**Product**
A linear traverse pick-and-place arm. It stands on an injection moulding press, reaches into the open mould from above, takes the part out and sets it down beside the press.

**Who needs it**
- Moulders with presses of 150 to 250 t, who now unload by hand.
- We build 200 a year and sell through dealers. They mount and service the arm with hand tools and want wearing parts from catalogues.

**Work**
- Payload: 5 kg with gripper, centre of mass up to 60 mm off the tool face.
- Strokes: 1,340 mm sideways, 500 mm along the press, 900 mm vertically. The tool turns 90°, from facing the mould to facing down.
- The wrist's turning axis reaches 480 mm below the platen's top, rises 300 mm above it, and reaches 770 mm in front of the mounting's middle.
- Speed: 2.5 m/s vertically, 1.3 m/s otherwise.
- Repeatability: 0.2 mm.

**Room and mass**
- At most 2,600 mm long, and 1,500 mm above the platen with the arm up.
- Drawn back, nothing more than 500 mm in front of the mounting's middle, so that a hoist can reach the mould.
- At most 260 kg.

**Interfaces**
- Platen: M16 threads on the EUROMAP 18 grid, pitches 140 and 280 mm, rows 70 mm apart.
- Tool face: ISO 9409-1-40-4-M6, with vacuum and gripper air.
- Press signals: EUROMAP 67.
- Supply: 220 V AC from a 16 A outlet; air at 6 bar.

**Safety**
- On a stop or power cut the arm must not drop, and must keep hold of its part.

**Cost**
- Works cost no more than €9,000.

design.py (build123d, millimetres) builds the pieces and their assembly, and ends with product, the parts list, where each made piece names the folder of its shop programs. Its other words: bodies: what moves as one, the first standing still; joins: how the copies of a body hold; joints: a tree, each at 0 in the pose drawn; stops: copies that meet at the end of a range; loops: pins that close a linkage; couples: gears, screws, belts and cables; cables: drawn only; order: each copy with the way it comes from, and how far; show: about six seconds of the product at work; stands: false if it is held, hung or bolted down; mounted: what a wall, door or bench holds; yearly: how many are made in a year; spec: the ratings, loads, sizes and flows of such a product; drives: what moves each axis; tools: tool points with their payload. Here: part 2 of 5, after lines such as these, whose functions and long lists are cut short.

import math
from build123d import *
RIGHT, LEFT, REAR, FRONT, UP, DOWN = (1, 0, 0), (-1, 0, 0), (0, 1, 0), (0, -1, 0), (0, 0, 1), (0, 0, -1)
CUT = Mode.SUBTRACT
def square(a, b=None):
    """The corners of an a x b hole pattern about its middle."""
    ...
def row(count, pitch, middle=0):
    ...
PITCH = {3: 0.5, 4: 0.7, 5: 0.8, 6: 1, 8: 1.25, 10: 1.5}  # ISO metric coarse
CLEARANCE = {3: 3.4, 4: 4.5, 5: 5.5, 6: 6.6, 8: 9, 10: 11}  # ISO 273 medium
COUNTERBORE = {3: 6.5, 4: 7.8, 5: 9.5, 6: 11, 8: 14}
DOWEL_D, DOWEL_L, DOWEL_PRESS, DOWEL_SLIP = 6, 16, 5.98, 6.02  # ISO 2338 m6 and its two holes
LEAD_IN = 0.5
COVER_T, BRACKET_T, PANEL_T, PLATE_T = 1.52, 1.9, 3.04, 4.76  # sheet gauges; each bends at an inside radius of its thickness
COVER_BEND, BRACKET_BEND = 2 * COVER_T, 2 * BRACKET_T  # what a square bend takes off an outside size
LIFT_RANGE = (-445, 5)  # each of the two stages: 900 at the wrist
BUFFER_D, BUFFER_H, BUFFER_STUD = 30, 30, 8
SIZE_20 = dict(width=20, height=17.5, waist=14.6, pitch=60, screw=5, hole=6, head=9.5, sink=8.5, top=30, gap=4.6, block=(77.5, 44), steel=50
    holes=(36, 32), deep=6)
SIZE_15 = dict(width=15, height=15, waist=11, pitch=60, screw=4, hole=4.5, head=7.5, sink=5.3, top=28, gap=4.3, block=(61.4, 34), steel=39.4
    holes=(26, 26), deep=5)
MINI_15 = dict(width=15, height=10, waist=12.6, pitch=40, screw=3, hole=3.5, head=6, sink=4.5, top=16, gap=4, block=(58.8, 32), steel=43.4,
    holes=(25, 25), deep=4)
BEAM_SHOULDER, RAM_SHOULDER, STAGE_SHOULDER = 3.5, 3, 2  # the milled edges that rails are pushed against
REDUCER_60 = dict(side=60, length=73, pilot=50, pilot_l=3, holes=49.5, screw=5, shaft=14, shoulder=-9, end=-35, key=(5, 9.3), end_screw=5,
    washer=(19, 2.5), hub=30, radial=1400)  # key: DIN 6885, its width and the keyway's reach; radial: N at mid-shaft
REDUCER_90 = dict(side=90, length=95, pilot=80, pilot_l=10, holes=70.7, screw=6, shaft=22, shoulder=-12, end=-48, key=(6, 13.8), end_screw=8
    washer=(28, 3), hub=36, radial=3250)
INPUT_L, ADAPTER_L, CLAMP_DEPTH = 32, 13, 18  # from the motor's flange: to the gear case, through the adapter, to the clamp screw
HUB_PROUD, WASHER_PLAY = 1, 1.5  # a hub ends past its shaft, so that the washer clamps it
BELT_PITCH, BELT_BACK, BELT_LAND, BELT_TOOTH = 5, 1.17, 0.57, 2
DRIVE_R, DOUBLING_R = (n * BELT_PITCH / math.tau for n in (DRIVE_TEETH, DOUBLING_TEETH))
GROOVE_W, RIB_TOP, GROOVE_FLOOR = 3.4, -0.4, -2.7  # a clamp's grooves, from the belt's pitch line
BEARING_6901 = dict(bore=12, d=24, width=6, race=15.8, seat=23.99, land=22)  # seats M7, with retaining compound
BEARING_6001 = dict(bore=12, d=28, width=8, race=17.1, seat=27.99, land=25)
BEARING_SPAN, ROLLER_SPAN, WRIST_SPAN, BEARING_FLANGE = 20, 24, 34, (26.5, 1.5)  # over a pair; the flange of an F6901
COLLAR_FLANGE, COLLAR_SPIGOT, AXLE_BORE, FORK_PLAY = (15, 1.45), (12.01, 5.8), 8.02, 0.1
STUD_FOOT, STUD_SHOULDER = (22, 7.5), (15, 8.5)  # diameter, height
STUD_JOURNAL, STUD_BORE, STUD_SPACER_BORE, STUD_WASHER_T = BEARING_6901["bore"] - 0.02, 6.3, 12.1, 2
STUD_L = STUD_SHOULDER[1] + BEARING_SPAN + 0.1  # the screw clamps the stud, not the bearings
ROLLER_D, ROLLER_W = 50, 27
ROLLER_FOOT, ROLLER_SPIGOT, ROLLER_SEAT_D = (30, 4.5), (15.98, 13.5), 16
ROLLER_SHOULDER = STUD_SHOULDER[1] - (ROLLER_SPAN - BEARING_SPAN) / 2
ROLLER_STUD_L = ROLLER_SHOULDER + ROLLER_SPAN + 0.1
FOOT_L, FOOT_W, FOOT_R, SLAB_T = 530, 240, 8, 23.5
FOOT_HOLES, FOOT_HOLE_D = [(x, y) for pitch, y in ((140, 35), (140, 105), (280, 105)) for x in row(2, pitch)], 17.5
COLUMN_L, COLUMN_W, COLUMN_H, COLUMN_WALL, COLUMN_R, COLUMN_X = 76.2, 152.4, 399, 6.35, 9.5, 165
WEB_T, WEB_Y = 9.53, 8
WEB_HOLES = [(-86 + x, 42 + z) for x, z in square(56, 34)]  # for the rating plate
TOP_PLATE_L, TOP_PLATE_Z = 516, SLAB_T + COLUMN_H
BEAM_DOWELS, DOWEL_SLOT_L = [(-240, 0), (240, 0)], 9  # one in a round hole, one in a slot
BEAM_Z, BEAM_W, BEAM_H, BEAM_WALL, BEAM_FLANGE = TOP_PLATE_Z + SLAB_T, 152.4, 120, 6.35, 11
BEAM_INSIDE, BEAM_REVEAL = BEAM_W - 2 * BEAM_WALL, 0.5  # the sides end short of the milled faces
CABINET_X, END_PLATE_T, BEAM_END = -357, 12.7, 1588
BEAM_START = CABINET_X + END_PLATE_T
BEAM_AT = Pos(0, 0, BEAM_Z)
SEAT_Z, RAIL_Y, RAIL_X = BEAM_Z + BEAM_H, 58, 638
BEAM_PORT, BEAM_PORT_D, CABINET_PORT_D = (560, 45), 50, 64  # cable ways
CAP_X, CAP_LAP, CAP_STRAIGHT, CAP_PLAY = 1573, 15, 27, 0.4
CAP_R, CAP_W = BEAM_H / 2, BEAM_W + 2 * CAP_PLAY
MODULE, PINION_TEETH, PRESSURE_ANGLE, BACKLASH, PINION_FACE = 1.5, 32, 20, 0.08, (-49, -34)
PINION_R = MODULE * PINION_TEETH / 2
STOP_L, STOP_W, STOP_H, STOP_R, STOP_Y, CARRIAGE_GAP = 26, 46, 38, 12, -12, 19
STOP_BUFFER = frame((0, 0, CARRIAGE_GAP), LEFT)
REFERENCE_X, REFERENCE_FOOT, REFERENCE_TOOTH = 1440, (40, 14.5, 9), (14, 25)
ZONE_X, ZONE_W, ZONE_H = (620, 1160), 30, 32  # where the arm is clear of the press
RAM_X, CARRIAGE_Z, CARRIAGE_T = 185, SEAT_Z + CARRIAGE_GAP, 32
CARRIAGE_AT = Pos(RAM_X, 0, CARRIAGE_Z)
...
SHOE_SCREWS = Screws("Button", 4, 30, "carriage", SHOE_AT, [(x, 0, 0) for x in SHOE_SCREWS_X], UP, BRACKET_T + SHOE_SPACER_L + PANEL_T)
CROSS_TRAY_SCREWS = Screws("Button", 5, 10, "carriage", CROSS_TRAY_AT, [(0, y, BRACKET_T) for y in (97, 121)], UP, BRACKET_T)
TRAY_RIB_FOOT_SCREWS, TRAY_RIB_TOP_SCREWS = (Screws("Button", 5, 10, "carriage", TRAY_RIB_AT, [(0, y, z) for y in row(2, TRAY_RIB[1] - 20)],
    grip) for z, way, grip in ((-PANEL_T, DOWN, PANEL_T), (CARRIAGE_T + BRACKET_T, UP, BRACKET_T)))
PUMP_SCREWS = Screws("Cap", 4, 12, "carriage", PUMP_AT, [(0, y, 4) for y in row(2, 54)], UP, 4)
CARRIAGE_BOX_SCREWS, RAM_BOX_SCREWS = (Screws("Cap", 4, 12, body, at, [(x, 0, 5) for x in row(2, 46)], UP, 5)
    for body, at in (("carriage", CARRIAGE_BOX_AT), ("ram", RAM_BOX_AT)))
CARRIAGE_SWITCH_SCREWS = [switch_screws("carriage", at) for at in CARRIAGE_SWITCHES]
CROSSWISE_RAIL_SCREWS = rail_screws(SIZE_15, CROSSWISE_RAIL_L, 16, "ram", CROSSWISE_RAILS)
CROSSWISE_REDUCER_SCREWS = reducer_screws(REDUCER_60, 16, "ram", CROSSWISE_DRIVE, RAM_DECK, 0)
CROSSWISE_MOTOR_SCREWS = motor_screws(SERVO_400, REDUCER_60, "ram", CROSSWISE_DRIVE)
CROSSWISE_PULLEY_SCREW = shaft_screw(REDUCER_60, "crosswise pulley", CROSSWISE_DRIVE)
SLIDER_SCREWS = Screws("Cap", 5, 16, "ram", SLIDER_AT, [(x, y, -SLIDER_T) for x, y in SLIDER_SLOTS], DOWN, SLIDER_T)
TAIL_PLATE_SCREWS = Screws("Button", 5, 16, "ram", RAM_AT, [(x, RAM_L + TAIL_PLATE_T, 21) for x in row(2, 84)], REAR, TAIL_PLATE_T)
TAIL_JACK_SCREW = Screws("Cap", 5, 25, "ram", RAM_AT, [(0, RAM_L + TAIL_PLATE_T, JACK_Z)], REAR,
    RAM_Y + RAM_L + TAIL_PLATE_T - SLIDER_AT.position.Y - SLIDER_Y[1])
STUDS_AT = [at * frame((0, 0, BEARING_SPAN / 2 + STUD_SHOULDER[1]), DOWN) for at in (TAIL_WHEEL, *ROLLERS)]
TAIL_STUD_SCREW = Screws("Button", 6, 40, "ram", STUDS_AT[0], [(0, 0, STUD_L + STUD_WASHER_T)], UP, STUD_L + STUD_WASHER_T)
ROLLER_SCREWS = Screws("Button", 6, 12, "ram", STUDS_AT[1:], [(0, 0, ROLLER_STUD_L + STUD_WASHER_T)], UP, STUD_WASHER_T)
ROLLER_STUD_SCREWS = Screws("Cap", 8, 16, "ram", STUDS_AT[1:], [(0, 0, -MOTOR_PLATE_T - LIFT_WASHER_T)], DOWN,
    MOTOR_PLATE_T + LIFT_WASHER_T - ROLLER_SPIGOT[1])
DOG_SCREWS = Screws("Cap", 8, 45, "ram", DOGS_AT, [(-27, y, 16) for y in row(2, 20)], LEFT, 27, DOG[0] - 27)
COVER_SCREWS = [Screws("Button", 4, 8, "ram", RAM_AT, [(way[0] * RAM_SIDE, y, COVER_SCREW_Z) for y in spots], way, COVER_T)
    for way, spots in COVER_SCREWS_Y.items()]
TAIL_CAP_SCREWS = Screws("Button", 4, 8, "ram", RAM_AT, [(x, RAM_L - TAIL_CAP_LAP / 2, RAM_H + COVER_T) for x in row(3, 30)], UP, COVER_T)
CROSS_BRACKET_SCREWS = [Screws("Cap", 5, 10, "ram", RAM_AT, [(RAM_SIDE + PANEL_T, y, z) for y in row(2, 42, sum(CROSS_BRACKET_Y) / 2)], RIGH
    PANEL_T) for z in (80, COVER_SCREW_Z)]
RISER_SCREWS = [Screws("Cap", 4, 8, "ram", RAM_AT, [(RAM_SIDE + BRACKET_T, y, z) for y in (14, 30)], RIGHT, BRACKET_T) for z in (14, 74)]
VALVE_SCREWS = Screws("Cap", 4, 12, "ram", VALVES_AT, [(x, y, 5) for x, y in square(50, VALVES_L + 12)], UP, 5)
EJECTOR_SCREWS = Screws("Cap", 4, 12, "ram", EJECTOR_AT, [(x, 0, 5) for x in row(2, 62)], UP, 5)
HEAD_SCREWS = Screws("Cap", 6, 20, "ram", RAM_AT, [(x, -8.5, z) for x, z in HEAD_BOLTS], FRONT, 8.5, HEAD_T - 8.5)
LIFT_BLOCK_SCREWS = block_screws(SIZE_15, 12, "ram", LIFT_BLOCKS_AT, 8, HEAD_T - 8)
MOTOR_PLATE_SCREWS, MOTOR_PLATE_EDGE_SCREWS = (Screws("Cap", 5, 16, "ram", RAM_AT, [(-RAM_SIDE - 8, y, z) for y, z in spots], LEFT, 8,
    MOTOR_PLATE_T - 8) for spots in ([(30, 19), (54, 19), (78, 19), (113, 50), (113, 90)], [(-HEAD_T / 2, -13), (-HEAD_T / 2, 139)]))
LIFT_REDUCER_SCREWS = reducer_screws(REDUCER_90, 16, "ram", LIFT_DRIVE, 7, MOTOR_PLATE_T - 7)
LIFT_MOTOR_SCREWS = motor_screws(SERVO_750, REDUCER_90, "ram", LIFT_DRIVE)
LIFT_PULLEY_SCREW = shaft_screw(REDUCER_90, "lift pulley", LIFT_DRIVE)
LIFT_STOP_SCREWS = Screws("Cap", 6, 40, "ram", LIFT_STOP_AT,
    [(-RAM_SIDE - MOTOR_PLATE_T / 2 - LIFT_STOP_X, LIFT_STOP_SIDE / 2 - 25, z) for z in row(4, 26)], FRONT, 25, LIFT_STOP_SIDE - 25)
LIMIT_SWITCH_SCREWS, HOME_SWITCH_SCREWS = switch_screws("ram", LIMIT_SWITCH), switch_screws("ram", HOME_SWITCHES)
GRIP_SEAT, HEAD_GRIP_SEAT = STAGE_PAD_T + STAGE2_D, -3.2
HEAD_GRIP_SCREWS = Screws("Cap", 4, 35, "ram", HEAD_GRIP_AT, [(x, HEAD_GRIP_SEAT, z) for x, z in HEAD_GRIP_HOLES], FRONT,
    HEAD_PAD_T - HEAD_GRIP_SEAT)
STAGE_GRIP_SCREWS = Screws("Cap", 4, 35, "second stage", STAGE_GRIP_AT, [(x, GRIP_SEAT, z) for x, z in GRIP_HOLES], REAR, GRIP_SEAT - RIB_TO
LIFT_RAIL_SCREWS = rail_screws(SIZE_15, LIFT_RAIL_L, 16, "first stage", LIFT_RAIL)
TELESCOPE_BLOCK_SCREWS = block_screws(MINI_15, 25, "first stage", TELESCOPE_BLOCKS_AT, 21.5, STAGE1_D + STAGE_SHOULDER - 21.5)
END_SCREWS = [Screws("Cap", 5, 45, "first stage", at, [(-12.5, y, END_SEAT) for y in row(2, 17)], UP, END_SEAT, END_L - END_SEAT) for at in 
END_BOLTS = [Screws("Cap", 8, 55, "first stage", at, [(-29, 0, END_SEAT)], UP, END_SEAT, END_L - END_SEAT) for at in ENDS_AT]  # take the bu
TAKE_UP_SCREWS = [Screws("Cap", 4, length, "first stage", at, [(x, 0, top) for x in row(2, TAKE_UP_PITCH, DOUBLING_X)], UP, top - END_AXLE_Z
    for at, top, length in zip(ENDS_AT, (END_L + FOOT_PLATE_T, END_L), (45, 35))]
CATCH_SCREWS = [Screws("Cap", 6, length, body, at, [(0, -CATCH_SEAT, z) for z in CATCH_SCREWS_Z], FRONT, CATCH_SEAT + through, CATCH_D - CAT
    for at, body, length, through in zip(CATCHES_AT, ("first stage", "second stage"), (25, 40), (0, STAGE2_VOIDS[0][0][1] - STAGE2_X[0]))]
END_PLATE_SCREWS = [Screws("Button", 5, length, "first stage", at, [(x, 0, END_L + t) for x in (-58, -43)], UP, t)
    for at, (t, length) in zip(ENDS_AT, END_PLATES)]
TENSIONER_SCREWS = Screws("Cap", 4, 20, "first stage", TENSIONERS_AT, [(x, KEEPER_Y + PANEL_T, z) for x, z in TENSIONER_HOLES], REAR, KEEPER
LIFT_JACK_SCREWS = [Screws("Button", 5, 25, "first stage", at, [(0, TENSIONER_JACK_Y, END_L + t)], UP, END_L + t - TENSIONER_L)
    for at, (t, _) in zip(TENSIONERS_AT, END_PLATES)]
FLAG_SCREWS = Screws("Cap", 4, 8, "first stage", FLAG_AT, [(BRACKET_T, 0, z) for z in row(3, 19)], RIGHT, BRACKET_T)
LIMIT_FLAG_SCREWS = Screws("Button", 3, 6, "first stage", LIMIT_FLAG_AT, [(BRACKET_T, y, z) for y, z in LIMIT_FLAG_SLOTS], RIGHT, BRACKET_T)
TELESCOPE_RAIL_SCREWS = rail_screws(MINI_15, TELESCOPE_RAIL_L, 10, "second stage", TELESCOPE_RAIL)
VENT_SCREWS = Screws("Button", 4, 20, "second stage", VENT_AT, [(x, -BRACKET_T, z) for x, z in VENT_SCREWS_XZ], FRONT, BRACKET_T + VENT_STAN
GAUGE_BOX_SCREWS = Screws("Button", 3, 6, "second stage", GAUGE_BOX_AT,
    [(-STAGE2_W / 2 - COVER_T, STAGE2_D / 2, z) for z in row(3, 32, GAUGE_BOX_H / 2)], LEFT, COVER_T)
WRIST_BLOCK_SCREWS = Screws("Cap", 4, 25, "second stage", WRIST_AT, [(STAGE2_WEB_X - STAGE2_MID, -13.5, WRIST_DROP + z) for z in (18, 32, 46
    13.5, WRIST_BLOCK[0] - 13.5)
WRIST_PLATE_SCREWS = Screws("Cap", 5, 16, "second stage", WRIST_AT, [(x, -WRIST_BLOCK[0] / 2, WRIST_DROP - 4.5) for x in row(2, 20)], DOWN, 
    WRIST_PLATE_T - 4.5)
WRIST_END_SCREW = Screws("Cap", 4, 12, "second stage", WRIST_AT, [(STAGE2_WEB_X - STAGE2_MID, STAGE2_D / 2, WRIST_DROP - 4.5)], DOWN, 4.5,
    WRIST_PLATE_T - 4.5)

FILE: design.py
TIE_SCREWS = Screws("Cap", 5, 90, "second stage", CYLINDER_AT, [(x, y, -HOUSING_FLANGE_T) for x, y in square(CYLINDER_HOLES)], DOWN,
    HOUSING_FLANGE_T + CYLINDER_L)
REED_SCREWS = Screws("Cap", 3, 10, "second stage", REED_SWITCHES_AT, [(0, -6, 0)], FRONT, 6, 5)
MOUNT_SCREWS = Screws("Cap", 4, 12, "flip", FLIP_AT, [(x, TOOL_FACE + 4.3, z) for x, z in square(43, 12)], FRONT, MOUNT_T - 4.3, 4.3)
TOOL_SOCKET_SCREW = Screws("Cap", 4, 12, "second stage", TOOL_SOCKET_AT, [(0, 0, 5)], UP, 5, 6)

CHAIN_SCREWS = {(name, end): Screws("Button", 4, 12, body, chain[end], [(LINK_SCREWS[0], y, LINK_WALL - LINK_H / 2) for y in row(2, LINK_SCREWS[1])],
    UP, LINK_FOOT + LINK_WALL - LINK_H / 2 + (PANEL_T if (name, end) == ("Crosswise", "last") else BRACKET_T))
                for name, chain in CHAINS.items() for end, body in zip(("first", "last"), chain["bodies"])}

CABINET_SCREWS = Screws("Cap", 8, 16, "base", CABINET_AT, [(-PANEL_T, CABINET_PORT[0] + y, CABINET_PORT[1] + z) for y, z in square(100, 70)], LEFT, PANEL_T)
HINGE_WALL_SCREWS, HINGE_DOOR_SCREWS = (Screws("Button", 4, length, body, HINGES_AT,
    [(HINGE_LEAF[0] - HINGE_PIN[0], side * HINGE_SCREWS[0], z) for z in row(2, HINGE_SCREWS[1])], RIGHT, HINGE_LEAF[0] + sheet)
    for body, side, sheet, length in (("base", 1, PANEL_T, 12), ("door", -1, BRACKET_T, 10)))
CAM_SCREW = Screws("Button", 5, 8, "lock", LOCK_AT, [(0, 0, -LOCK_GRIP - CAM_T)], DOWN, CAM_T)
SOCKET_SCREWS = Screws("Button", 3, 6, "base", SOCKETS_AT, [(k * 10.5, k * 10.5, 2.5) for k in (-1, 1)], UP, 2.5)
PRESS_SOCKET_SCREWS, PENDANT_SOCKET_SCREWS = (Screws("Button", 3, 6, "base", at, [(x, y, 2.5) for x, y in square(size[0] - 8, size[1] - 10)], UP, 2.5)
    for size, at in ((PRESS_SOCKET, PRESS_SOCKET_AT), (PENDANT_SOCKET, PENDANT_SOCKET_AT)))
BACKPLATE_SCREWS = Screws("Cap", 5, 12, "base", BACKPLATE_AT, [(x, y, 0) for x, y in BACKPLATE_HOLES], UP, PLATE_T)
BACK_WALL_SCREWS = Screws("Button", 5, 8, "base", BACKPLATE_AT, [(x, y, -PLATE_T - BACKPLATE_STANDOFF - BRACKET_T) for x, y in BACKPLATE_HOLES], DOWN,
    BRACKET_T)
MODULE_SCREWS = [module_screws(AMPLIFIER, AMPLIFIERS_AT), module_screws(CONTROLLER, CONTROLLER_AT), module_screws(SUPPLY, SUPPLY_AT),
    module_screws(FILTER, FILTER_AT)]
DIN_SCREWS = Screws("Button", 4, 6, "base", DIN_AT, [(x, 0, 1) for x in row(2, DIN_RAIL_L - 20)], UP, 1)
BOARD_SCREWS = Screws("Button", 3, 6, "base", BOARD_AT, [(x, y, BOARD_T) for x, y in BOARD_HOLES], UP, BOARD_T)
FAN_SCREWS = Screws("Button", 4, 10, "base", [FAN_AT, AIR_FILTER_AT], [(x, y, -BRACKET_T) for x, y in FAN_HOLES], DOWN, BRACKET_T)
WALL_EARTH_STUD, DOOR_EARTH_STUD = (Screws("Button", 5, 16, body, at, [(0, 0, -sheet)], DOWN, sheet)
    for body, at, sheet in (("base", WALL_EARTH, PANEL_T), ("door", DOOR_EARTH, BRACKET_T)))
EARTH_BAR_SCREWS = Screws("Cap", 4, 16, "base", EARTH_BAR_AT, [(x, 0, EARTH_BAR[2]) for x in row(2, EARTH_BAR[0] - 10)], UP, EARTH_BAR[2])
BEAM_EARTH_SCREW = Screws("Cap", 5, 12, "base", BEAM_EARTH, [(0, 0, EARTH_GRIP)], UP, EARTH_GRIP + PANEL_T)
CARRIAGE_EARTH_SCREW, RAM_EARTH_SCREW = (Screws("Button", 5, 10, body, at, [(0, 0, EARTH_GRIP)], UP, EARTH_GRIP)
    for body, at in (("carriage", CARRIAGE_EARTH), ("ram", RAM_EARTH)))


# ================================================================== features
def shape(points):
    """A flat outline through (u, v) corners; (u, v, r) is rounded."""
    face = Face(Wire.make_polygon([p[:2] for p in points]))
    if face.normal_at().Z < 0:
        face = Face(Wire.make_polygon([p[:2] for p in reversed(points)]))
    for u, v, r in (p for p in points if len(p) == 3):
        face = face.fillet_2d(r, [face.vertices().sort_by_distance((u, v, 0))[0]])
    return face


def oblong(u, v, r=0):
    return [(a, b, r) if r else (a, b) for a, b in ((u[0], v[0]), (u[1], v[0]), (u[1], v[1]), (u[0], v[1]))]


def both(size, middle=0):
    return (middle - size / 2, middle + size / 2)


def prism(plane, points, span, mode=Mode.ADD):
    """An outline on the plane, extruded from span[0] to span[1] along its normal."""
    extrude(plane.offset(span[0]) * shape(points), amount=span[1] - span[0], dir=plane.z_dir, mode=mode)


def block(x, y, z, mode=Mode.ADD, r=0):
    prism(Plane.XY, oblong(x, y, r), z, mode)


def rods(starts, way, d, length, mode=Mode.ADD):
    add([Solid.make_cylinder(d / 2, length, Plane(start, z_dir=way)) for start in starts], mode=mode)


def bores(starts, way, d, depth):
    rods(starts, way, d, depth, CUT)


def disc(d, z, mode=Mode.ADD):
    rods([(0, 0, z[0])], UP, d, z[1] - z[0], mode)


def hexagon(across, z, mode=Mode.ADD):
    r = across / math.sqrt(3)
    prism(Plane.XY, [(r * math.cos(k * math.pi / 3), r * math.sin(k * math.pi / 3)) for k in range(6)], z, mode)


def turned(profile):
    """An (r, z) profile revolved about z."""
    revolve(Plane.XZ * shape(profile), Axis.Z)


def slots(plane, centres, size, span, angle=0):
    with BuildSketch(plane.offset(span[0])) as sketch:
        with Locations(*centres):
            SlotOverall(*size, rotation=angle)
    extrude(sketch.sketch, amount=span[1] - span[0], dir=plane.z_dir, mode=CUT)


def sunk(places, d, z):
    add([Solid.make_cylinder(d / 2, z[1] - z[0], Plane(place).offset(z[0])) for place in places], mode=CUT)


def clear(screws, at=None):
    """Clearance holes and counterbores for a set of screws, in the piece that stands at `at` (the set's own frame if left out)."""
    places = screws.seats if at is None else [at.inverse() * p for p in screws.places]
    sunk(places, CLEARANCE[screws.d], (-screws.grip, 0))
    if screws.sink:
        sunk(places, COUNTERBORE[screws.d], (0, screws.sink))


def blind_threads(mouths, d, depth):
    """Tapped holes under the mouths: thread to that depth, the core three pitches deeper."""
    sunk(mouths, d, (-depth, 0))
    sunk(mouths, round(d - PITCH[d], 1), (-depth - 3 * PITCH[d], 0))


def tap(screws, at, through=None):
    """The tapped holes of a set of screws, in the piece that stands at `at`: blind, or through a wall of that thickness."""
    mouths = [at.inverse() * p * Pos(0, 0, -screws.grip) for p in screws.places]
    if through:
        sunk(mouths, screws.d, (-through, 0))
    else:
        blind_threads(mouths, screws.d, math.ceil(screws.length - screws.grip + 1.5 * PITCH[screws.d]))


def buffer_threads(*seats):
    blind_threads(seats, BUFFER_STUD, 2 * BUFFER_STUD + 2)


def flange(plane, a, b, t, outline, angle=90):
    """Bends the edge a to b of a panel (which lies to its left, from 0 to t above the plane) up, or down if the angle is negative.
    outline: the flat height, or corners along the edge from b and away from the bend. Gives the new panel's plane."""
    a, b, normal = plane.from_local_coords(a), plane.from_local_coords(b), plane.z_dir
    along = (a - b).normalized()
    axis = Axis(b + normal * (2 * t if angle > 0 else -t), along if angle > 0 else -along)
    add(Solid.revolve(Face(Wire.make_polygon([a, b, b + normal * t, a + normal * t])), abs(angle), axis))
    turn = Axis((0, 0, 0), axis.direction)
    bent = Plane(axis.position + (b - axis.position).rotate(turn, abs(angle)), x_dir=along, z_dir=normal.rotate(turn, abs(angle)))
    prism(bent, outline if isinstance(outline, list) else oblong((0, (a - b).length), (0, outline)), (0, t))
    return bent


def tab(length, height, r):
    """A flange's outline with its two free corners rounded."""
    return [(0, 0), (length, 0), (length, height, r), (0, height, r)]


# ================================================================== pedestal and beam
def make_foot():
    with BuildPart() as foot:
        with BuildSketch():
            RectangleRounded(FOOT_L, FOOT_W, FOOT_R)
            with Locations(*FOOT_HOLES):
                Circle(FOOT_HOLE_D / 2, mode=CUT)
        extrude(amount=SLAB_T)
    return foot.part


def make_column():
    with BuildPart() as column:
        with BuildSketch():
            RectangleRounded(COLUMN_L, COLUMN_W, COLUMN_R)
            RectangleRounded(COLUMN_L - 2 * COLUMN_WALL, COLUMN_W - 2 * COLUMN_WALL, COLUMN_R - COLUMN_WALL, mode=CUT)
        extrude(amount=COLUMN_H)
        bores([(0, COLUMN_W / 2, COLUMN_H / 2)], FRONT, CLEARANCE[4], COLUMN_WALL)  # vents the hollow in welding
    return column.part


def make_web():
    with BuildPart() as web:
        block(both(2 * COLUMN_X - COLUMN_L), (0, WEB_T), (0, COLUMN_H))
        bores([(x, 0, z) for x, z in WEB_HOLES], REAR, 4, WEB_T)
    return web.part


def make_top_plate():
    with BuildPart() as plate:
        block(both(TOP_PLATE_L), both(BEAM_W), (0, SLAB_T), r=FOOT_R / 2)
        clear(BEAM_SCREWS)
        bores([(x, y, 0) for x, y in BEAM_DOWELS], UP, DOWEL_PRESS, SLAB_T)
    return plate.part


# The beam is a box of four plates, stress relieved and milled after welding. Its seams are ground flush; their bevels are left out
def make_beam_deck():
    with BuildPart() as deck:
        block((BEAM_START, BEAM_END), both(BEAM_INSIDE), (BEAM_H - BEAM_FLANGE, BEAM_H))
        for rib in BEAM_RIBS:
            block(RIB_X, rib, (BEAM_H, BEAM_H + BEAM_SHOULDER))
        for screws in (TRAVERSE_RAIL_SCREWS, RACK_SCREWS, REFERENCE_SCREWS, STOP_SCREWS, CAP_SCREWS[0]):
            tap(screws, BEAM_AT, BEAM_FLANGE)
    return deck.part


def make_beam_sole():
    with BuildPart() as sole:
        block((BEAM_START, BEAM_END), both(BEAM_INSIDE), (0, BEAM_FLANGE))
        bores([(*BEAM_DOWELS[0], 0)], UP, DOWEL_SLIP, BEAM_FLANGE)
        slots(Plane.XY, BEAM_DOWELS[1:], (DOWEL_SLOT_L, DOWEL_SLIP), (0, BEAM_FLANGE))
        for screws in (BEAM_SCREWS, CAP_SCREWS[1]):
            tap(screws, BEAM_AT, BEAM_FLANGE)
    return sole.part


def beam_side(y):
    block((BEAM_START, BEAM_END), (y, y + BEAM_WALL), (BEAM_REVEAL, BEAM_H - BEAM_REVEAL))


def make_beam_front():
    with BuildPart() as front:
        beam_side(-BEAM_W / 2)
    return front.part


def make_beam_back():
    with BuildPart() as back:
        beam_side(BEAM_INSIDE / 2)
        bores([(BEAM_PORT[0], BEAM_W / 2, BEAM_PORT[1])], FRONT, BEAM_PORT_D, BEAM_WALL)
        for screws in (TRAY_SCREWS, REGULATOR_SCREWS, ZONE_SCREWS):
            tap(screws, BEAM_AT, BEAM_WALL)
    return back.part


def make_beam_end_plate():
    with BuildPart() as plate:
        prism(Plane.YZ, oblong(both(BEAM_W), (BEAM_REVEAL, BEAM_H - BEAM_REVEAL), 2), (0, END_PLATE_T))
        bores([(0, 0, BEAM_H / 2)], RIGHT, CABINET_PORT_D + 8, END_PLATE_T)  # clears the grommet
        for screws in (CABINET_SCREWS, BEAM_EARTH_SCREW):
            tap(screws, Pos(CABINET_X, 0, BEAM_Z), END_PLATE_T)
    return plate.part


def cap_outline(radius):
    with BuildSketch(Plane.XZ) as sketch:
        with BuildLine():
            Polyline((0, radius), (-CAP_STRAIGHT, radius), (-CAP_STRAIGHT, -radius), (0, -radius))
            ThreePointArc((0, -radius), (radius, 0), (0, radius))
        make_face()
    return sketch.sketch


def make_cap_band():
    with BuildPart() as band:
        extrude(cap_outline(CAP_R + COVER_T), amount=CAP_W / 2, both=True)
        extrude(cap_outline(CAP_R), amount=CAP_W / 2, both=True, mode=CUT)
        for screws in CAP_SCREWS:
            clear(screws)
    return band.part


def make_cap_cheek():
    with BuildPart() as cheek:
        extrude(cap_outline(CAP_R + COVER_T), amount=COVER_T / 2, both=True)
    return cheek.part


def make_end_stop():
    with BuildPart() as stop:
        prism(Plane.XZ, [(0, 0), (STOP_L, 0), (STOP_L, STOP_H, STOP_R), (0, STOP_H)], both(STOP_W))
        clear(STOP_SCREWS)
        sunk([STOP_BUFFER], BUFFER_STUD, (-STOP_L, 0))
    return stop.part


def make_reference_dog():
    length, width, height = REFERENCE_FOOT
    with BuildPart() as dog:
        block((0, length), (-width, 0), (0, height))
        block((0, REFERENCE_TOOTH[0]), (-width, 0), (0, REFERENCE_TOOTH[1]))
        clear(REFERENCE_SCREWS)
    return dog.part


def make_zone_cam():
    leg = Plane.XZ.offset(-BRACKET_T)
    with BuildPart() as cam:
        prism(leg, oblong(ZONE_X, (-ZONE_H, -BRACKET_BEND)), (0, BRACKET_T))
        flange(leg, (ZONE_X[1], -BRACKET_BEND), (ZONE_X[0], -BRACKET_BEND), BRACKET_T, tab(ZONE_X[1] - ZONE_X[0], ZONE_W - BRACKET_BEND, 3), -90)
        slots(leg, [(seat.position.X, seat.position.Z) for seat in ZONE_SCREWS.seats], (40, CLEARANCE[5]), (0, BRACKET_T))  # set to suit the press
    return cam.part


def make_chain_tray():
    floor = Plane.XY.offset(-BRACKET_T)
    inner, outer = BEAM_W / 2 - TRAY_AT.position.Y + BRACKET_BEND, TROUGH_W / 2 + 2 - BRACKET_BEND
    length = TRAY_X[1] - TRAY_X[0]
    with BuildPart() as tray:
        prism(floor, oblong(TRAY_X, (inner, outer)), (0, BRACKET_T))
        flange(floor, (TRAY_X[0], inner), (TRAY_X[1], inner), BRACKET_T, tab(length, TRAY_BACK - BRACKET_T, 5))
        flange(floor, (TRAY_X[1], outer), (TRAY_X[0], outer), BRACKET_T, tab(length, TROUGH_H - BRACKET_BEND, 5))
        clear(TRAY_SCREWS)
        clear(CHAIN_SCREWS["Traverse", "first"], TRAY_AT)
    return tray.part

# ================================================================== carriage
def make_carriage():
    (left, right), (front, rear), bed = CARRIAGE_X, CARRIAGE_Y, BED_W / 2
    block_l, block_w = SIZE_20["block"]
    with BuildPart() as carriage:
        prism(Plane.XY, [(left, front, 4), (-bed, front, 11), (-bed, CARRIAGE_NOSE, 2), (bed, CARRIAGE_NOSE, 2), (bed, front, 11), (right, front, 4),
            (right, rear, 4), (left, rear, 4)], (0, CARRIAGE_T))
        block(both(BED_W), (CARRIAGE_NOSE, rear), (BED_Z, CARRIAGE_T), CUT)
        block(CARRIAGE_X, (CARRIAGE_NOSE, front), (BED_Z, CARRIAGE_T), CUT)
        for x, y in TRAVERSE_BLOCKS:  # pockets, open toward the ends; the front blocks bear on their inner walls, which sets the pinion's mesh
            reach = (x - block_l / 2 - 5, right + 10) if x > 0 else (left - 10, x + block_l / 2 + 5)
            block(reach, both(block_w + 1, y - 0.5 * (y < 0)), (0, POCKET_DEPTH), CUT, r=6)
        block((REFERENCE_WAY[0], right + 10), (REFERENCE_WAY[1], RAIL_Y), (0, REFERENCE_WAY[2]), CUT, r=6)
        bores([(PINION_X, PINION_Y, 0)], UP, REDUCER_60["pilot"], CARRIAGE_T)
        chamfer(carriage.edges().filter_by(GeomType.CIRCLE).group_by(SortBy.RADIUS)[-1].sort_by(Axis.Z)[-1], LEAD_IN)
        for screws in (TRAVERSE_BLOCK_SCREWS, CROSSWISE_BLOCK_SCREWS, TRAVERSE_REDUCER_SCREWS, ANCHOR_SCREWS):
            clear(screws, CARRIAGE_AT)
        for screws in (STRIKER_SCREWS, POST_SCREWS, SHELF_SCREWS, CROSS_TRAY_SCREWS, PUMP_SCREWS, CARRIAGE_BOX_SCREWS, CARRIAGE_EARTH_SCREW,
                *CARRIAGE_SWITCH_SCREWS):
            tap(screws, CARRIAGE_AT)
    return carriage.part


def make_striker():
    with BuildPart() as striker:
        block(both(STRIKER[0]), both(STRIKER[1]), (-STRIKER[2], 0), r=2)
        clear(STRIKER_SCREWS)
    return striker.part


def gear_outline():
    """The pinion's involute teeth, one of them on +x."""
    base, tip, root = PINION_R * math.cos(math.radians(PRESSURE_ANGLE)), PINION_R + MODULE, PINION_R - 1.25 * MODULE

    def roll(r):
        angle = math.acos(min(base / r, 1))
        return math.tan(angle) - angle

    def flank(r, tooth, side):
        angle = tooth * math.tau / PINION_TEETH + side * ((math.pi * MODULE / 2 - BACKLASH) / (2 * PINION_R) + roll(PINION_R) - roll(r))
        return (r * math.cos(angle), r * math.sin(angle))

    with BuildSketch(Plane.XY.offset(PINION_FACE[0])) as sketch:
        with BuildLine():
            for k in range(PINION_TEETH):
                for side in (-1, 1):
                    Line(flank(root, k, side), flank(base, k, side))
                    Spline([flank(base + (tip - base) * f, k, side) for f in (0, 0.15, 0.4, 0.7, 1)])
                RadiusArc(flank(tip, k, -1), flank(tip, k, 1), -tip)
                RadiusArc(flank(root, k, 1), flank(root, k + 1, -1), -root)
        make_face()
    return sketch.sketch


def keyed_hub(gear, far_end):
    """The bore and keyway of a wheel on a reducer's shaft."""
    bore, shoulder, end, (key_w, key_r) = gear["shaft"] / 2, gear["shoulder"], gear["end"] - HUB_PROUD, gear["key"]
    revolve(Plane.XZ * shape([(0, end), (bore, end), (bore, shoulder - LEAD_IN), (bore + LEAD_IN, shoulder), (0, shoulder)]), Axis.Z, mode=CUT)
    block((0, key_r), both(key_w), (end, shoulder), CUT)
    if far_end < end:
        disc(gear["washer"][0] + WASHER_PLAY, (far_end, end), CUT)


def make_pinion():
    with BuildPart() as pinion:
        extrude(gear_outline(), amount=PINION_FACE[1] - PINION_FACE[0])
        disc(REDUCER_60["hub"], (PINION_FACE[1], REDUCER_60["shoulder"]))
        chamfer(pinion.faces().sort_by(Axis.Z)[-1].edges(), LEAD_IN)
        keyed_hub(REDUCER_60, PINION_FACE[0])
    return pinion.part


def ring(d, bore, length):
    with BuildPart() as part:
        with BuildSketch():
            Circle(d / 2)
            Circle(bore / 2, mode=CUT)
        extrude(amount=length)
    return part.part


def shaft_washer(gear):
    return ring(gear["washer"][0], CLEARANCE[gear["end_screw"]], gear["washer"][1])


def make_end_washer():
    return shaft_washer(REDUCER_60)


def make_lift_washer():
    return shaft_washer(REDUCER_90)


def make_buffer_post():
    with BuildPart() as post:
        block(both(POST[0]), both(POST[1]), (0, POST[2]), r=2)
        clear(POST_SCREWS)
        bores([(0, -POST[1] / 2, POST_BUFFER_Z)], REAR, BUFFER_STUD, POST[1])
    return post.part


def make_belt_anchor():
    with BuildPart() as anchor:
        block((ANCHOR_X, DRIVE_R + BELT_BACK), both(ANCHOR_L), (0, ANCHOR_HEEL - 2))
        block((ANCHOR_X, DRIVE_R + RIB_TOP), both(ANCHOR_L), (0, ANCHOR_H))
        slots(Plane.YZ, [(y, ANCHOR_H) for y in row(11, BELT_PITCH)], (2 * (ANCHOR_H - ANCHOR_HEEL + 1), GROOVE_W), (DRIVE_R + GROOVE_FLOOR, DRIVE_R), 90)
        tap(ANCHOR_SCREWS, ANCHOR_AT)
        tap(ANCHOR_KEEPER_SCREWS, ANCHOR_AT)
    return anchor.part


def make_anchor_keeper():
    with BuildPart() as keeper:
        prism(Plane.YZ.offset(DRIVE_R + BELT_BACK), oblong(both(ANCHOR_L), (0.5, ANCHOR_H), 2), (0, PLATE_T))
        clear(ANCHOR_KEEPER_SCREWS)
    return keeper.part


def make_shelf():
    with BuildPart() as shelf:
        block(SHELF_X, SHELF_Y, (-PANEL_T, 0), r=5)
        clear(SHELF_SCREWS)
        clear(SHOE_SCREWS, CARRIAGE_AT)
        clear(TRAY_RIB_FOOT_SCREWS, CARRIAGE_AT)
    return shelf.part


def make_tray_rib():
    """Joins shelf and cross tray into one deep cantilever."""
    with BuildPart() as rib:
        block(both(TRAY_RIB[0]), both(TRAY_RIB[1]), (0, CARRIAGE_T), r=2)
        tap(TRAY_RIB_FOOT_SCREWS, TRAY_RIB_AT)
        tap(TRAY_RIB_TOP_SCREWS, TRAY_RIB_AT)
    return rib.part


def make_chain_shoe():
    floor, half = Plane.XY.offset(-BRACKET_T), TROUGH_W / 2 - BRACKET_BEND
    wall = tab(SHOE_X[1] - SHOE_X[0], TROUGH_H - BRACKET_BEND, 5)
    with BuildPart() as shoe:
        prism(floor, oblong(SHOE_X, (-half, half)), (0, BRACKET_T))
        flange(floor, (SHOE_X[0], -half), (SHOE_X[1], -half), BRACKET_T, wall)
        flange(floor, (SHOE_X[1], half), (SHOE_X[0], half), BRACKET_T, wall)
        bores([(x, -TROUGH_W / 2, 14.5) for x in SHOE_HOLES_X], REAR, 15, TROUGH_W)
        clear(SHOE_SCREWS)
        clear(CHAIN_SCREWS["Traverse", "last"], SHOE_AT)
    return shoe.part


def make_shoe_spacer():
    return ring(SHOE_SPACER_D, CLEARANCE[4], SHOE_SPACER_L)


def make_cross_tray():
    (near, far), half, tongue = CROSS_TRAY_Y, TROUGH_W / 2 - BRACKET_BEND, CROSS_TONGUE[0] / 2
    wall = tab(far - near, TROUGH_H - 4 - BRACKET_BEND, 8)
    with BuildPart() as tray:
        prism(Plane.XY, [(-tongue, CROSS_TONGUE[1], 4), (tongue, CROSS_TONGUE[1], 4), (tongue, CARRIAGE_Y[1]), (half - 3, near), (half, near), (half, far),
                         (-half, far), (-half, near), (3 - half, near), (-tongue, CARRIAGE_Y[1])], (0, BRACKET_T))
        flange(Plane.XY, (half, near), (half, far), BRACKET_T, wall)
        flange(Plane.XY, (-half, far), (-half, near), BRACKET_T, RAM_Z - CROSS_TRAY_AT.position.Z - 0.8 - BRACKET_BEND)  # the tail cap passes over it
        slots(Plane.YZ, [(y, 14.5) for y in CROSS_SLOTS_Y], (16, 11), (0, TROUGH_W))
        clear(CROSS_TRAY_SCREWS)
        clear(TRAY_RIB_TOP_SCREWS, CROSS_TRAY_AT)
        clear(CHAIN_SCREWS["Crosswise", "first"], CROSS_TRAY_AT)
    return tray.part


# ================================================================== ram
def ram_section(stock=0):
    """The extrusion's outside and its one hollow, as (x, z); stock: what is milled off the rails' seats and shoulders."""
    channel, inner, boss, ceiling = CHANNEL_W / 2, RAM_SIDE - RAM_WALL, RAM_SIDE - RAM_BOSS[0], RAM_H - RAM_DECK
    edge = CROSSWISE_RAIL_X - SIZE_15["width"] / 2 + stock
    outside = [(channel, CHANNEL_H, 2), (channel, -RAM_SHOULDER, 1), (edge, -RAM_SHOULDER), (edge, -stock), (RAM_SIDE, -stock), (RAM_SIDE, RAM_H, 1)]
    hollow = [(inner, RAM_FLOOR, 1.5), (inner, RAM_H - RAM_BOSS[1], 1), (boss, RAM_H - RAM_BOSS[1], 2), (boss, ceiling, 2)]
    return [half + [(-x, *rest) for x, *rest in reversed(half)] for half in (outside, hollow)]


def make_ram():
    outside, hollow = ram_section()
    drive_y = CROSSWISE_DRIVE.position.Y - RAM_Y
    with BuildPart() as ram:
        prism(Plane.XZ, outside, (-RAM_L, 0))
        prism(Plane.XZ, hollow, (-RAM_L, 0), CUT)
        for rebate in ((-RAM_SIDE, COVER_T - RAM_SIDE), (RAM_SIDE - COVER_T, RAM_SIDE)):  # the cover lies flush
            block(rebate, (COVER_Y[0] - 1, COVER_Y[1] + 1), (COVER_Z - 0.5, RAM_H), CUT)
        block((RAM_SIDE - COVER_T, RAM_SIDE), (COVER_NOTCH[0] + 2, COVER_NOTCH[1] - 2), (COVER_Z - 0.5, RAM_H - 1))  # left standing under the chain bracket
        bores([(RAM_SIDE, y, RAM_HOLE_Z) for y in RAM_HOLES_Y], LEFT, RAM_HOLE_D, RAM_WALL)
        bores([(RAM_SIDE, *GAUGE_HOLE)], LEFT, GAUGE_HOLE_D, RAM_SIDE - CHANNEL_W / 2)
        bores([(RAM_SIDE, *HOSE_PORT)], LEFT, HOSE_PORT_D, RAM_WALL)
        bores([(-RAM_SIDE, LIFT_Y, LIFT_Z)], RIGHT, LIFT_PORT_D, RAM_WALL)
        bores([(-RAM_SIDE, *LIFT_CABLE_PORT)], RIGHT, HOSE_PORT_D, RAM_WALL)
        bores([(*DECK_PORT, RAM_H), (*LIFT_CABLE_DROP, RAM_H)], DOWN, DECK_PORT_D, RAM_DECK)
        prism(Plane.YZ.offset(-RAM_SIDE), oblong((-10, NOSE_NOTCH[1]), (HEAD_NOTCH_Z[0], RAM_H + 10), 8), (0, NOSE_NOTCH[0]), CUT)
        bores([(0, drive_y, CHANNEL_H)], UP, REDUCER_60["pilot"], RAM_DECK)
        bores([(-RAM_SIDE, drive_y, RAM_FLOOR + REDUCER_60["length"] - CLAMP_DEPTH)], RIGHT, KEY_PORT_D, RAM_WALL)
        hatch = REDUCER_60["side"] + 8
        block(both(hatch), both(hatch, drive_y), (RAM_H - RAM_DECK, RAM_H), CUT, r=8)
        for screws in (CROSSWISE_RAIL_SCREWS, HEAD_SCREWS, TAIL_PLATE_SCREWS, MOTOR_PLATE_SCREWS, RISER_SCREWS[0],
                CROSS_BRACKET_SCREWS[1], *COVER_SCREWS):
            tap(screws, RAM_AT)
        for screws in (SLIDER_SCREWS, TAIL_CAP_SCREWS, VALVE_SCREWS, EJECTOR_SCREWS, RAM_BOX_SCREWS, RAM_EARTH_SCREW):
            tap(screws, RAM_AT, RAM_DECK)
        for screws in (RISER_SCREWS[1], CROSS_BRACKET_SCREWS[0]):
            tap(screws, RAM_AT, RAM_WALL)
        tap(DOG_SCREWS, RAM_AT, RAM_SIDE - CHANNEL_W / 2)
        clear(CROSSWISE_REDUCER_SCREWS, RAM_AT)
        bores([(0, drive_y + CROSSWISE_SPAN, CHANNEL_H)], UP, 16, RAM_DECK)  # room for the tip of the tail stud's screw
        bores([(x, 0, z) for x, z in HEAD_DOWELS], REAR, DOWEL_PRESS, DOWEL_L / 2 + 3)
    return ram.part


def make_tail_slider():
    with BuildPart() as slider:
        block(both(SLIDER_W), SLIDER_Y, (-SLIDER_T, 0))
        block(both(SLIDER_LUG_W), (SLIDER_Y[1] - SLIDER_LUG[0], SLIDER_Y[1]), (-SLIDER_LUG[1], 0))
        slots(Plane.XY, SLIDER_SLOTS, (14, CLEARANCE[5]), (-SLIDER_T, 0), 90)
        disc(6, (-SLIDER_T, 0), CUT)
        tap(TAIL_JACK_SCREW, SLIDER_AT, SLIDER_LUG[0])
    return slider.part


def make_tail_plate():
    at = RAM_AT * Pos(0, RAM_L, 0)
    with BuildPart() as plate:
        prism(Plane.XZ, oblong(both(TAIL_PLATE[0]), (3, 3 + TAIL_PLATE[1]), 3), (-TAIL_PLATE_T, 0))
        clear(TAIL_PLATE_SCREWS, at)
        clear(TAIL_JACK_SCREW, at)
    return plate.part


def make_ram_dog():
    with BuildPart() as dog:
        prism(Plane.YZ, oblong(both(DOG[1]), (-DOG_DROP, DOG[2] - DOG_DROP), 2), (-DOG[0], 0))
        clear(DOG_SCREWS)
    return dog.part


def cover_notch():
    return shape(oblong(COVER_NOTCH, (0, COVER_NOTCH_Z), 8))


def cover_wall(x, screws, notched):
    with BuildPart() as side:
        with BuildSketch(Plane.YZ):
            add(shape([(COVER_Y[0], COVER_Z), *COVER_LINE[1:-1], (COVER_Y[1], COVER_Z)]))
            if notched:
                add(cover_notch(), mode=CUT)
            with Locations(STAR):  # the motor's vent: five points round a hole
                Circle(STAR_HUB_D / 2, mode=CUT)
                with PolarLocations(0, 5, 90):
                    add(shape([(14, -7.5, 0.5), (STAR_R + 2, 0, 0.5), (14, 7.5, 0.5)]), mode=CUT)
        extrude(amount=COVER_T)
        clear(screws, RAM_AT * Pos(x, 0, 0))
    return side.part


def make_cover_side():
    return cover_wall(RAM_SIDE - COVER_T, COVER_SCREWS[0], notched=True)


def make_cover_back():
    return cover_wall(-RAM_SIDE, COVER_SCREWS[1], notched=False)


def make_cover_roof():
    outside = shape([(COVER_Y[0], 0), *COVER_LINE[1:-1], (COVER_Y[1], 0)])
    with BuildPart() as roof:
        with BuildSketch(Plane.YZ):
            add(outside)
            offset(amount=-COVER_T, mode=CUT)
        extrude(amount=RAM_SIDE - COVER_T, both=True)
        block(both(RAM_W), (0, RAM_L), (0, COVER_LINE[0][1]), CUT)
    return roof.part


def make_tail_cap():
    lean = math.degrees(math.atan2(TAIL_CAP_TOP - TAIL_CAP_BOTTOM, RAM_H))
    sin, cos = math.sin(math.radians(lean)), math.cos(math.radians(lean))
    back = Plane((0, TAIL_CAP_BOTTOM, 0), x_dir=RIGHT, z_dir=(0, -cos, sin))  # its outside; y runs up the slope
    slope = (RAM_H + COVER_T - COVER_BEND * (1 + sin)) / cos
    half, reach = RAM_SIDE + 0.3 - COVER_T, TAIL_CAP_BOTTOM + TAIL_CAP_LAP
    low, high = TAIL_CAP_RISE / cos, slope - 1

    def cheek(z):  # the cheek's front edge at height z: along the slope, and away from the bend
        return (z * cos - reach * sin - low, z * sin + reach * cos - COVER_BEND)

    cheek_outline = [(0, 0), (high - low, 0), cheek(RAM_H - 0.3), cheek(TAIL_CAP_RISE)]
    with BuildPart() as cap:
        prism(back, [(-half, low), (half, low), (half, high), (half - 1, slope), (1 - half, slope), (-half, high)], (0, COVER_T))
        flange(back, (-half, high), (-half, low), COVER_T, cheek_outline)
        flange(back, (half, low), (half, high), COVER_T, [(high - low - u, v) for u, v in cheek_outline])
        flange(back, (half - 1, slope), (1 - half, slope), COVER_T, reach + slope * sin - COVER_BEND * cos, 90 + lean)
        clear(TAIL_CAP_SCREWS, RAM_AT * Pos(0, RAM_L, 0))
    return cap.part


def make_cross_bracket():
    """Carries the moving end of the crosswise chain: a leg on the ram, a shelf, and a guard along its outer edge."""
    (near, far), top = CROSS_BRACKET_Y, CROSS_SHELF_Z - 2 * PANEL_T
    leg, length, width = far - near, CROSS_BRACKET_END - near, CROSS_BRACKET_W - 4 * PANEL_T
    with BuildPart() as bracket:
        prism(Plane.YZ, [(near, CROSS_BRACKET_Z, 3), (far, CROSS_BRACKET_Z, 3), (far, top), (near, top)], (0, PANEL_T))
        shelf = flange(Plane.YZ, (far, top), (near, top), PANEL_T, [(0, 0), (leg, 0), (leg, 2), (length, 2), (length, width), (2, width), (0, width - 2)])
        flange(shelf, (length, width), (2, width), PANEL_T, tab(length - 2, TROUGH_H - 3, 3), -90)
        flange(shelf, (0, width - 2), (0, 2), PANEL_T, tab(width - 4, TROUGH_H - 3, 3), -90)
        for screws in CROSS_BRACKET_SCREWS:
            clear(screws, RAM_AT * Pos(RAM_SIDE, 0, 0))
        clear(CHAIN_SCREWS["Crosswise", "last"], RAM_AT * Pos(RAM_SIDE, 0, 0))
    return bracket.part


def make_chain_riser():
    """The upright channel that holds the fixed end of the vertical chain."""
    at = RAM_AT * Pos(RAM_SIDE, 0, 0)
    back = Plane.XZ.offset(-RISER_Y[1] - BRACKET_T)
    (low, high), inner, outer = RISER_Z, BRACKET_BEND, TROUGH_W - BRACKET_BEND
    height, depth = high - low, RISER_Y[1] - RISER_Y[0] - BRACKET_T
    with BuildPart() as riser:
        prism(back, oblong((inner, outer), RISER_Z), (0, BRACKET_T))
        flange(back, (outer, low), (outer, high), BRACKET_T, [(0, 0), (height, 0), (height, depth, 3), (0, depth, 24)])
        flange(back, (inner, high), (inner, low), BRACKET_T, [(0, 0), (height, 0), (height, depth, 24), (0, depth, 3)])
        slots(Plane.YZ, [(HOSE_PORT[0] - 10, HOSE_PORT[1])], (HOSE_PORT_D + 20, HOSE_PORT_D), (0, BRACKET_T))
        for screws in RISER_SCREWS:
            clear(screws, at)
            sunk([at.inverse() * p for p in screws.places], CLEARANCE[5], (1, TROUGH_W))  # the key's way
        clear(CHAIN_SCREWS["Vertical", "last"], at)
    return riser.part


# ================================================================== head
def make_head_plate():
    (low, high), (notch_low, notch_high) = HEAD_Z, HEAD_NOTCH_Z
    nook, nook_z = RAM_SIDE - SWITCH_SIDE, (HOME_SWITCHES_Z[0] - 13, HOME_SWITCHES_Z[1] + 13)
    (hole_x, hole_z), (slot_x, slot_z) = HEAD_DOWELS
    dowel_line = math.degrees(math.atan2(slot_z - hole_z, slot_x - hole_x))
    with BuildPart() as plate:
        prism(Plane.XZ, [(-RAM_SIDE, MOTOR_PLATE[2][1]), (6 - RAM_SIDE, low + 32), (6 - RAM_SIDE, low, 2), (RAM_SIDE, low, 2), (RAM_SIDE, nook_z[0]),
            (nook, nook_z[0], 4.2), (nook, nook_z[1], 4.2), (RAM_SIDE, nook_z[1]), (RAM_SIDE, high, 2), (-RAM_SIDE, high, 2),
                         (-RAM_SIDE, notch_high), (HEAD_NOTCH_X, notch_high, 4.2), (HEAD_NOTCH_X, notch_low, 4.2), (-RAM_SIDE, notch_low)], (0, HEAD_T))
        for screws in (HEAD_SCREWS, LIFT_BLOCK_SCREWS):
            clear(screws, RAM_AT)
        for screws in (MOTOR_PLATE_EDGE_SCREWS, LIMIT_SWITCH_SCREWS, HOME_SWITCH_SCREWS):
            tap(screws, RAM_AT)
        tap(HEAD_GRIP_SCREWS, RAM_AT, HEAD_T)
        bores([(hole_x, 0, hole_z)], FRONT, DOWEL_SLIP, HEAD_T)
        slots(Plane.XZ, [(slot_x, slot_z)], (DOWEL_SLOT_L, DOWEL_SLIP), (0, HEAD_T), dowel_line)
        slots(Plane.XZ, [(LIFT_BELT_X + TENSIONER_HOLES[-1][0], low)], HEAD_KEY_SLOT, (0, HEAD_T), 90)  # reaches the lower belt clamp
    return plate.part


def make_motor_plate():
    at = RAM_AT * Pos(-RAM_SIDE, 0, 0)
    with BuildPart() as plate:
        prism(Plane.YZ, MOTOR_PLATE, (-MOTOR_PLATE_T, 0))
        bores([(0, LIFT_Y, LIFT_Z)], LEFT, REDUCER_90["pilot"], MOTOR_PLATE_T)
        bores(ROLLER_SEATS, LEFT, ROLLER_SEAT_D, MOTOR_PLATE_T)
        chamfer([seat.edge() for seat in plate.faces().sort_by(Axis.X)[0].inner_wires()], LEAD_IN)
        for screws in (MOTOR_PLATE_SCREWS, MOTOR_PLATE_EDGE_SCREWS, LIFT_REDUCER_SCREWS):
            clear(screws, at)
        tap(LIFT_STOP_SCREWS, at)
    return plate.part


def make_lift_stop():
    """Stands beside the first stage, where the two pulley blocks run onto its buffers."""
    with BuildPart() as stop:
        block(both(LIFT_STOP_SIDE), both(LIFT_STOP_SIDE), both(LIFT_STOP_L))
        clear(LIFT_STOP_SCREWS)
        buffer_threads(*LIFT_BUFFERS)
    return stop.part


def bearing_bore(bearing, width, span=BEARING_SPAN):
    """The (r, z) outline of two bearing seats with a land between them, from the upper face down."""
    seat, shoulder = bearing["seat"] / 2, span / 2 - bearing["width"]
    half = [(seat + LEAD_IN, width / 2), (seat, width / 2 - LEAD_IN), (seat, shoulder), (bearing["land"] / 2, shoulder)]
    return half + [(r, -z) for r, z in reversed(half)]


def make_belt_roller():
    r, z = ROLLER_D / 2, ROLLER_W / 2
    with BuildPart() as roller:
        turned([*bearing_bore(BEARING_6001, ROLLER_W, ROLLER_SPAN), (r - LEAD_IN, -z), (r, LEAD_IN - z), (r, z - LEAD_IN), (r - LEAD_IN, z)])
    return roller.part


def make_roller_stud():
    """Its spigot fits the motor plate and takes the belt's pull; an M8 draws its foot down."""
    (spigot, depth), (foot, step), shoulder, journal = ROLLER_SPIGOT, ROLLER_FOOT, STUD_SHOULDER[0] / 2, STUD_JOURNAL / 2
    with BuildPart() as stud:
        turned([(0, -depth), (spigot / 2 - LEAD_IN, -depth), (spigot / 2, LEAD_IN - depth), (spigot / 2, 0), (foot / 2, 0), (foot / 2, step),
            (shoulder, step), (shoulder, ROLLER_SHOULDER), (journal, ROLLER_SHOULDER), (journal, ROLLER_STUD_L - LEAD_IN),
            (journal - LEAD_IN, ROLLER_STUD_L), (0, ROLLER_STUD_L)])
        for screws in (ROLLER_SCREWS, ROLLER_STUD_SCREWS):
            tap(screws, STUDS_AT[1])
    return stud.part


def make_collar():
    """Pressed into a bearing, so that it stays put while its chamfered flange leads the bearing into the fork."""
    (rim, t), (spigot, length), bore = COLLAR_FLANGE, COLLAR_SPIGOT, AXLE_BORE / 2
    with BuildPart() as collar:
        turned([(bore, LEAD_IN), (bore + LEAD_IN, 0), (rim / 2 - LEAD_IN, 0), (rim / 2, LEAD_IN), (rim / 2, t), (spigot / 2, t),
            (spigot / 2, t + length - LEAD_IN), (spigot / 2 - LEAD_IN, t + length), (bore, t + length)])
    return collar.part


def make_wheel_stud():
    """Carries an overhung belt wheel; its wide foot takes the belt's moment off the screw."""
    (foot, step), (shoulder, seat), journal = STUD_FOOT, STUD_SHOULDER, STUD_JOURNAL / 2
    with BuildPart() as stud:
        turned([(STUD_BORE / 2, 0), (foot / 2, 0), (foot / 2, step), (shoulder / 2, step), (shoulder / 2, seat), (journal, seat),
                (journal, STUD_L - LEAD_IN), (journal - LEAD_IN, STUD_L), (STUD_BORE / 2, STUD_L)])
    return stud.part


def make_stud_spacer():
    return ring(STUD_SHOULDER[0], STUD_SPACER_BORE, BEARING_SPAN - 2 * BEARING_6901["width"])


def make_stud_washer():
    return ring(STUD_SHOULDER[0], STUD_BORE, STUD_WASHER_T)


def grooved_jaw():
    block(GRIP_X, (GRIP_BACK, RIB_TOP), both(GRIP_L))
    slots(Plane.XZ, [(GRIP_X[1], z) for z in row(7, BELT_PITCH)], (2 * (GRIP_X[1] - GRIP_HEEL_X + 1), GROOVE_W), (0, -GROOVE_FLOOR))


def make_belt_grip():
    with BuildPart() as grip:
        grooved_jaw()
        tap(STAGE_GRIP_SCREWS, STAGE_GRIP_AT, RIB_TOP - GRIP_BACK)
    return grip.part


def make_head_grip():
    right, top = GRIP_PORT[0] + GRIP_PORT_SIZE[1] / 2, GRIP_PORT[1] + GRIP_PORT_SIZE[0] / 2
    with BuildPart() as grip:
        grooved_jaw()
        prism(Plane.XZ, oblong((-GRIP_L, right), (-GRIP_L, top), 4.2), (-HEAD_GRIP_SEAT, -GRIP_BACK), CUT)  # sinks the screws' heads
        clear(HEAD_GRIP_SCREWS)
    return grip.part


def belt_pad(thickness, screws):
    """Backs the doubling belt where a grip holds it."""
    with BuildPart() as pad:
        block(GRIP_X, (BELT_BACK, thickness), both(GRIP_L))
        block((GRIP_X[0], GRIP_HEEL_X), (RIB_TOP, thickness), both(GRIP_L))
        clear(screws)
    return pad.part


def make_head_pad():
    return belt_pad(HEAD_PAD_T, HEAD_GRIP_SCREWS)


def make_stage_pad():
    return belt_pad(STAGE_PAD_T, STAGE_GRIP_SCREWS)


# ================================================================== vertical arm
def first_stage_section(stock=0):
    """Its deeper left part gives the shoulders for the rail behind and the blocks in front; stock: what is milled off these and the seats."""
    side, seat, deep = STAGE1_W / 2, STAGE1_D / 2 + stock, STAGE1_D / 2 + STAGE_SHOULDER
    rail, blocks = stock - SIZE_15["width"] / 2, stock - MINI_15["block"][1] / 2
    outside = [(-side, -deep, 1), (blocks, -deep), (blocks, -seat), (side, -seat), (side, seat), (rail, seat), (rail, deep), (-side, deep, 1)]
    return [outside, *[oblong(x, y, 2) for x, y in STAGE1_VOIDS]]

def second_stage_section(stock=0):
    (left, right), half, rail = STAGE2_X, STAGE2_D / 2, stock - MINI_15["width"] / 2
    outside = [(left, -half, 1), (right, -half, 1), (right, half + stock), (rail, half + stock), (rail, half + STAGE_SHOULDER), (left, half + STAGE_SHOULDER, 1)]
    return [outside, *[oblong(x, y, 0.5) for x, y in STAGE2_VOIDS]]


def make_first_stage():
    outside, *voids = first_stage_section()
    port_x, _, port_z = (STAGE1_AT.inverse() * HEAD_GRIP_AT * Pos(GRIP_PORT[0], 0, GRIP_PORT[1])).position
    with BuildPart() as stage:
        with BuildSketch():
            add(shape(outside))
            add([shape(void) for void in voids], mode=CUT)
        extrude(amount=STAGE1_L)
        tap(LIFT_RAIL_SCREWS, STAGE1_AT, STAGE1_D / 2 - STAGE1_VOIDS[0][1][1])
        for screws in (FLAG_SCREWS, LIMIT_FLAG_SCREWS):
            tap(screws, STAGE1_AT, STAGE1_W / 2 - STAGE1_VOIDS[1][0][1])
        for screws in (*END_SCREWS, *END_BOLTS, CATCH_SCREWS[0]):
            tap(screws, STAGE1_AT)
        clear(TELESCOPE_BLOCK_SCREWS, STAGE1_AT)
        # a straight key reaches the head grip's screws: on the bench, and on the press with the arm down
        slots(Plane.XZ, [(port_x, port_z - lift) for lift in (0, LIFT_RANGE[0])], GRIP_PORT_SIZE, both(STAGE1_D), 90)
    return stage.part


def make_wheel_axle():
    """Slides in the pulley block's slots, on the two take-up screws."""
    with BuildPart() as axle:
        disc(WHEEL_AXLE[0], both(WHEEL_AXLE[1]))
        chamfer(axle.edges().filter_by(GeomType.CIRCLE), LEAD_IN)
        bores([(-WHEEL_AXLE[0], 0, z) for z in row(2, TAKE_UP_PITCH)], RIGHT, TAKE_UP_SCREWS[0].d, 2 * WHEEL_AXLE[0])
    return axle.part


def make_catch_block():
    with BuildPart() as catch:
        prism(Plane.XZ, oblong(CATCH_X, (-CATCH_L, 0), 1), (0, CATCH_D))
        clear(CATCH_SCREWS[0])
        buffer_threads(CATCH_BUFFER)
    return catch.part


def make_pulley_block():
    """The same at both ends of the first stage, so the tensioner's threads are on both faces."""
    window = both(END_GAP, DOUBLING_X)
    with BuildPart() as end:
        prism(Plane.XZ, [(END_X[0], 0), (END_X[1], 0), (END_X[1], END_L, 1), (END_X[0], END_L, 3)], both(END_D))
        prism(Plane.XZ, oblong(window, (-10, END_WINDOW_L), 4.2), both(END_D), CUT)
        block((DOUBLING_X, END_X[1]), both(END_D), (0, BELT_GATE), CUT)  # the endless belt slips in under the outer cheek
        prism(Plane.XZ, oblong((GRIP_GATE[0], DOUBLING_X), (-10, GRIP_GATE[1]), 4.2), both(END_D), CUT)  # the stage's grip runs in here at the buffer
        slots(Plane.YZ, [(0, END_AXLE_Z)], TAKE_UP_SLOT, (window[1], END_X[1]), 90)
        slots(Plane.XY, [(window[0], 0)], (WHEEL_AXLE[1] - END_GAP + TAKE_UP_SLOT[1], TAKE_UP_SLOT[1]), (0, END_AXLE_Z + TAKE_UP_SLOT[0] / 2))
        for screws in (END_SCREWS, END_BOLTS, TAKE_UP_SCREWS):
            clear(screws[1])
        tap(END_PLATE_SCREWS[1], ENDS_AT[1])
        for at in ENDS_AT:
            tap(TENSIONER_SCREWS, at)
    return end.part
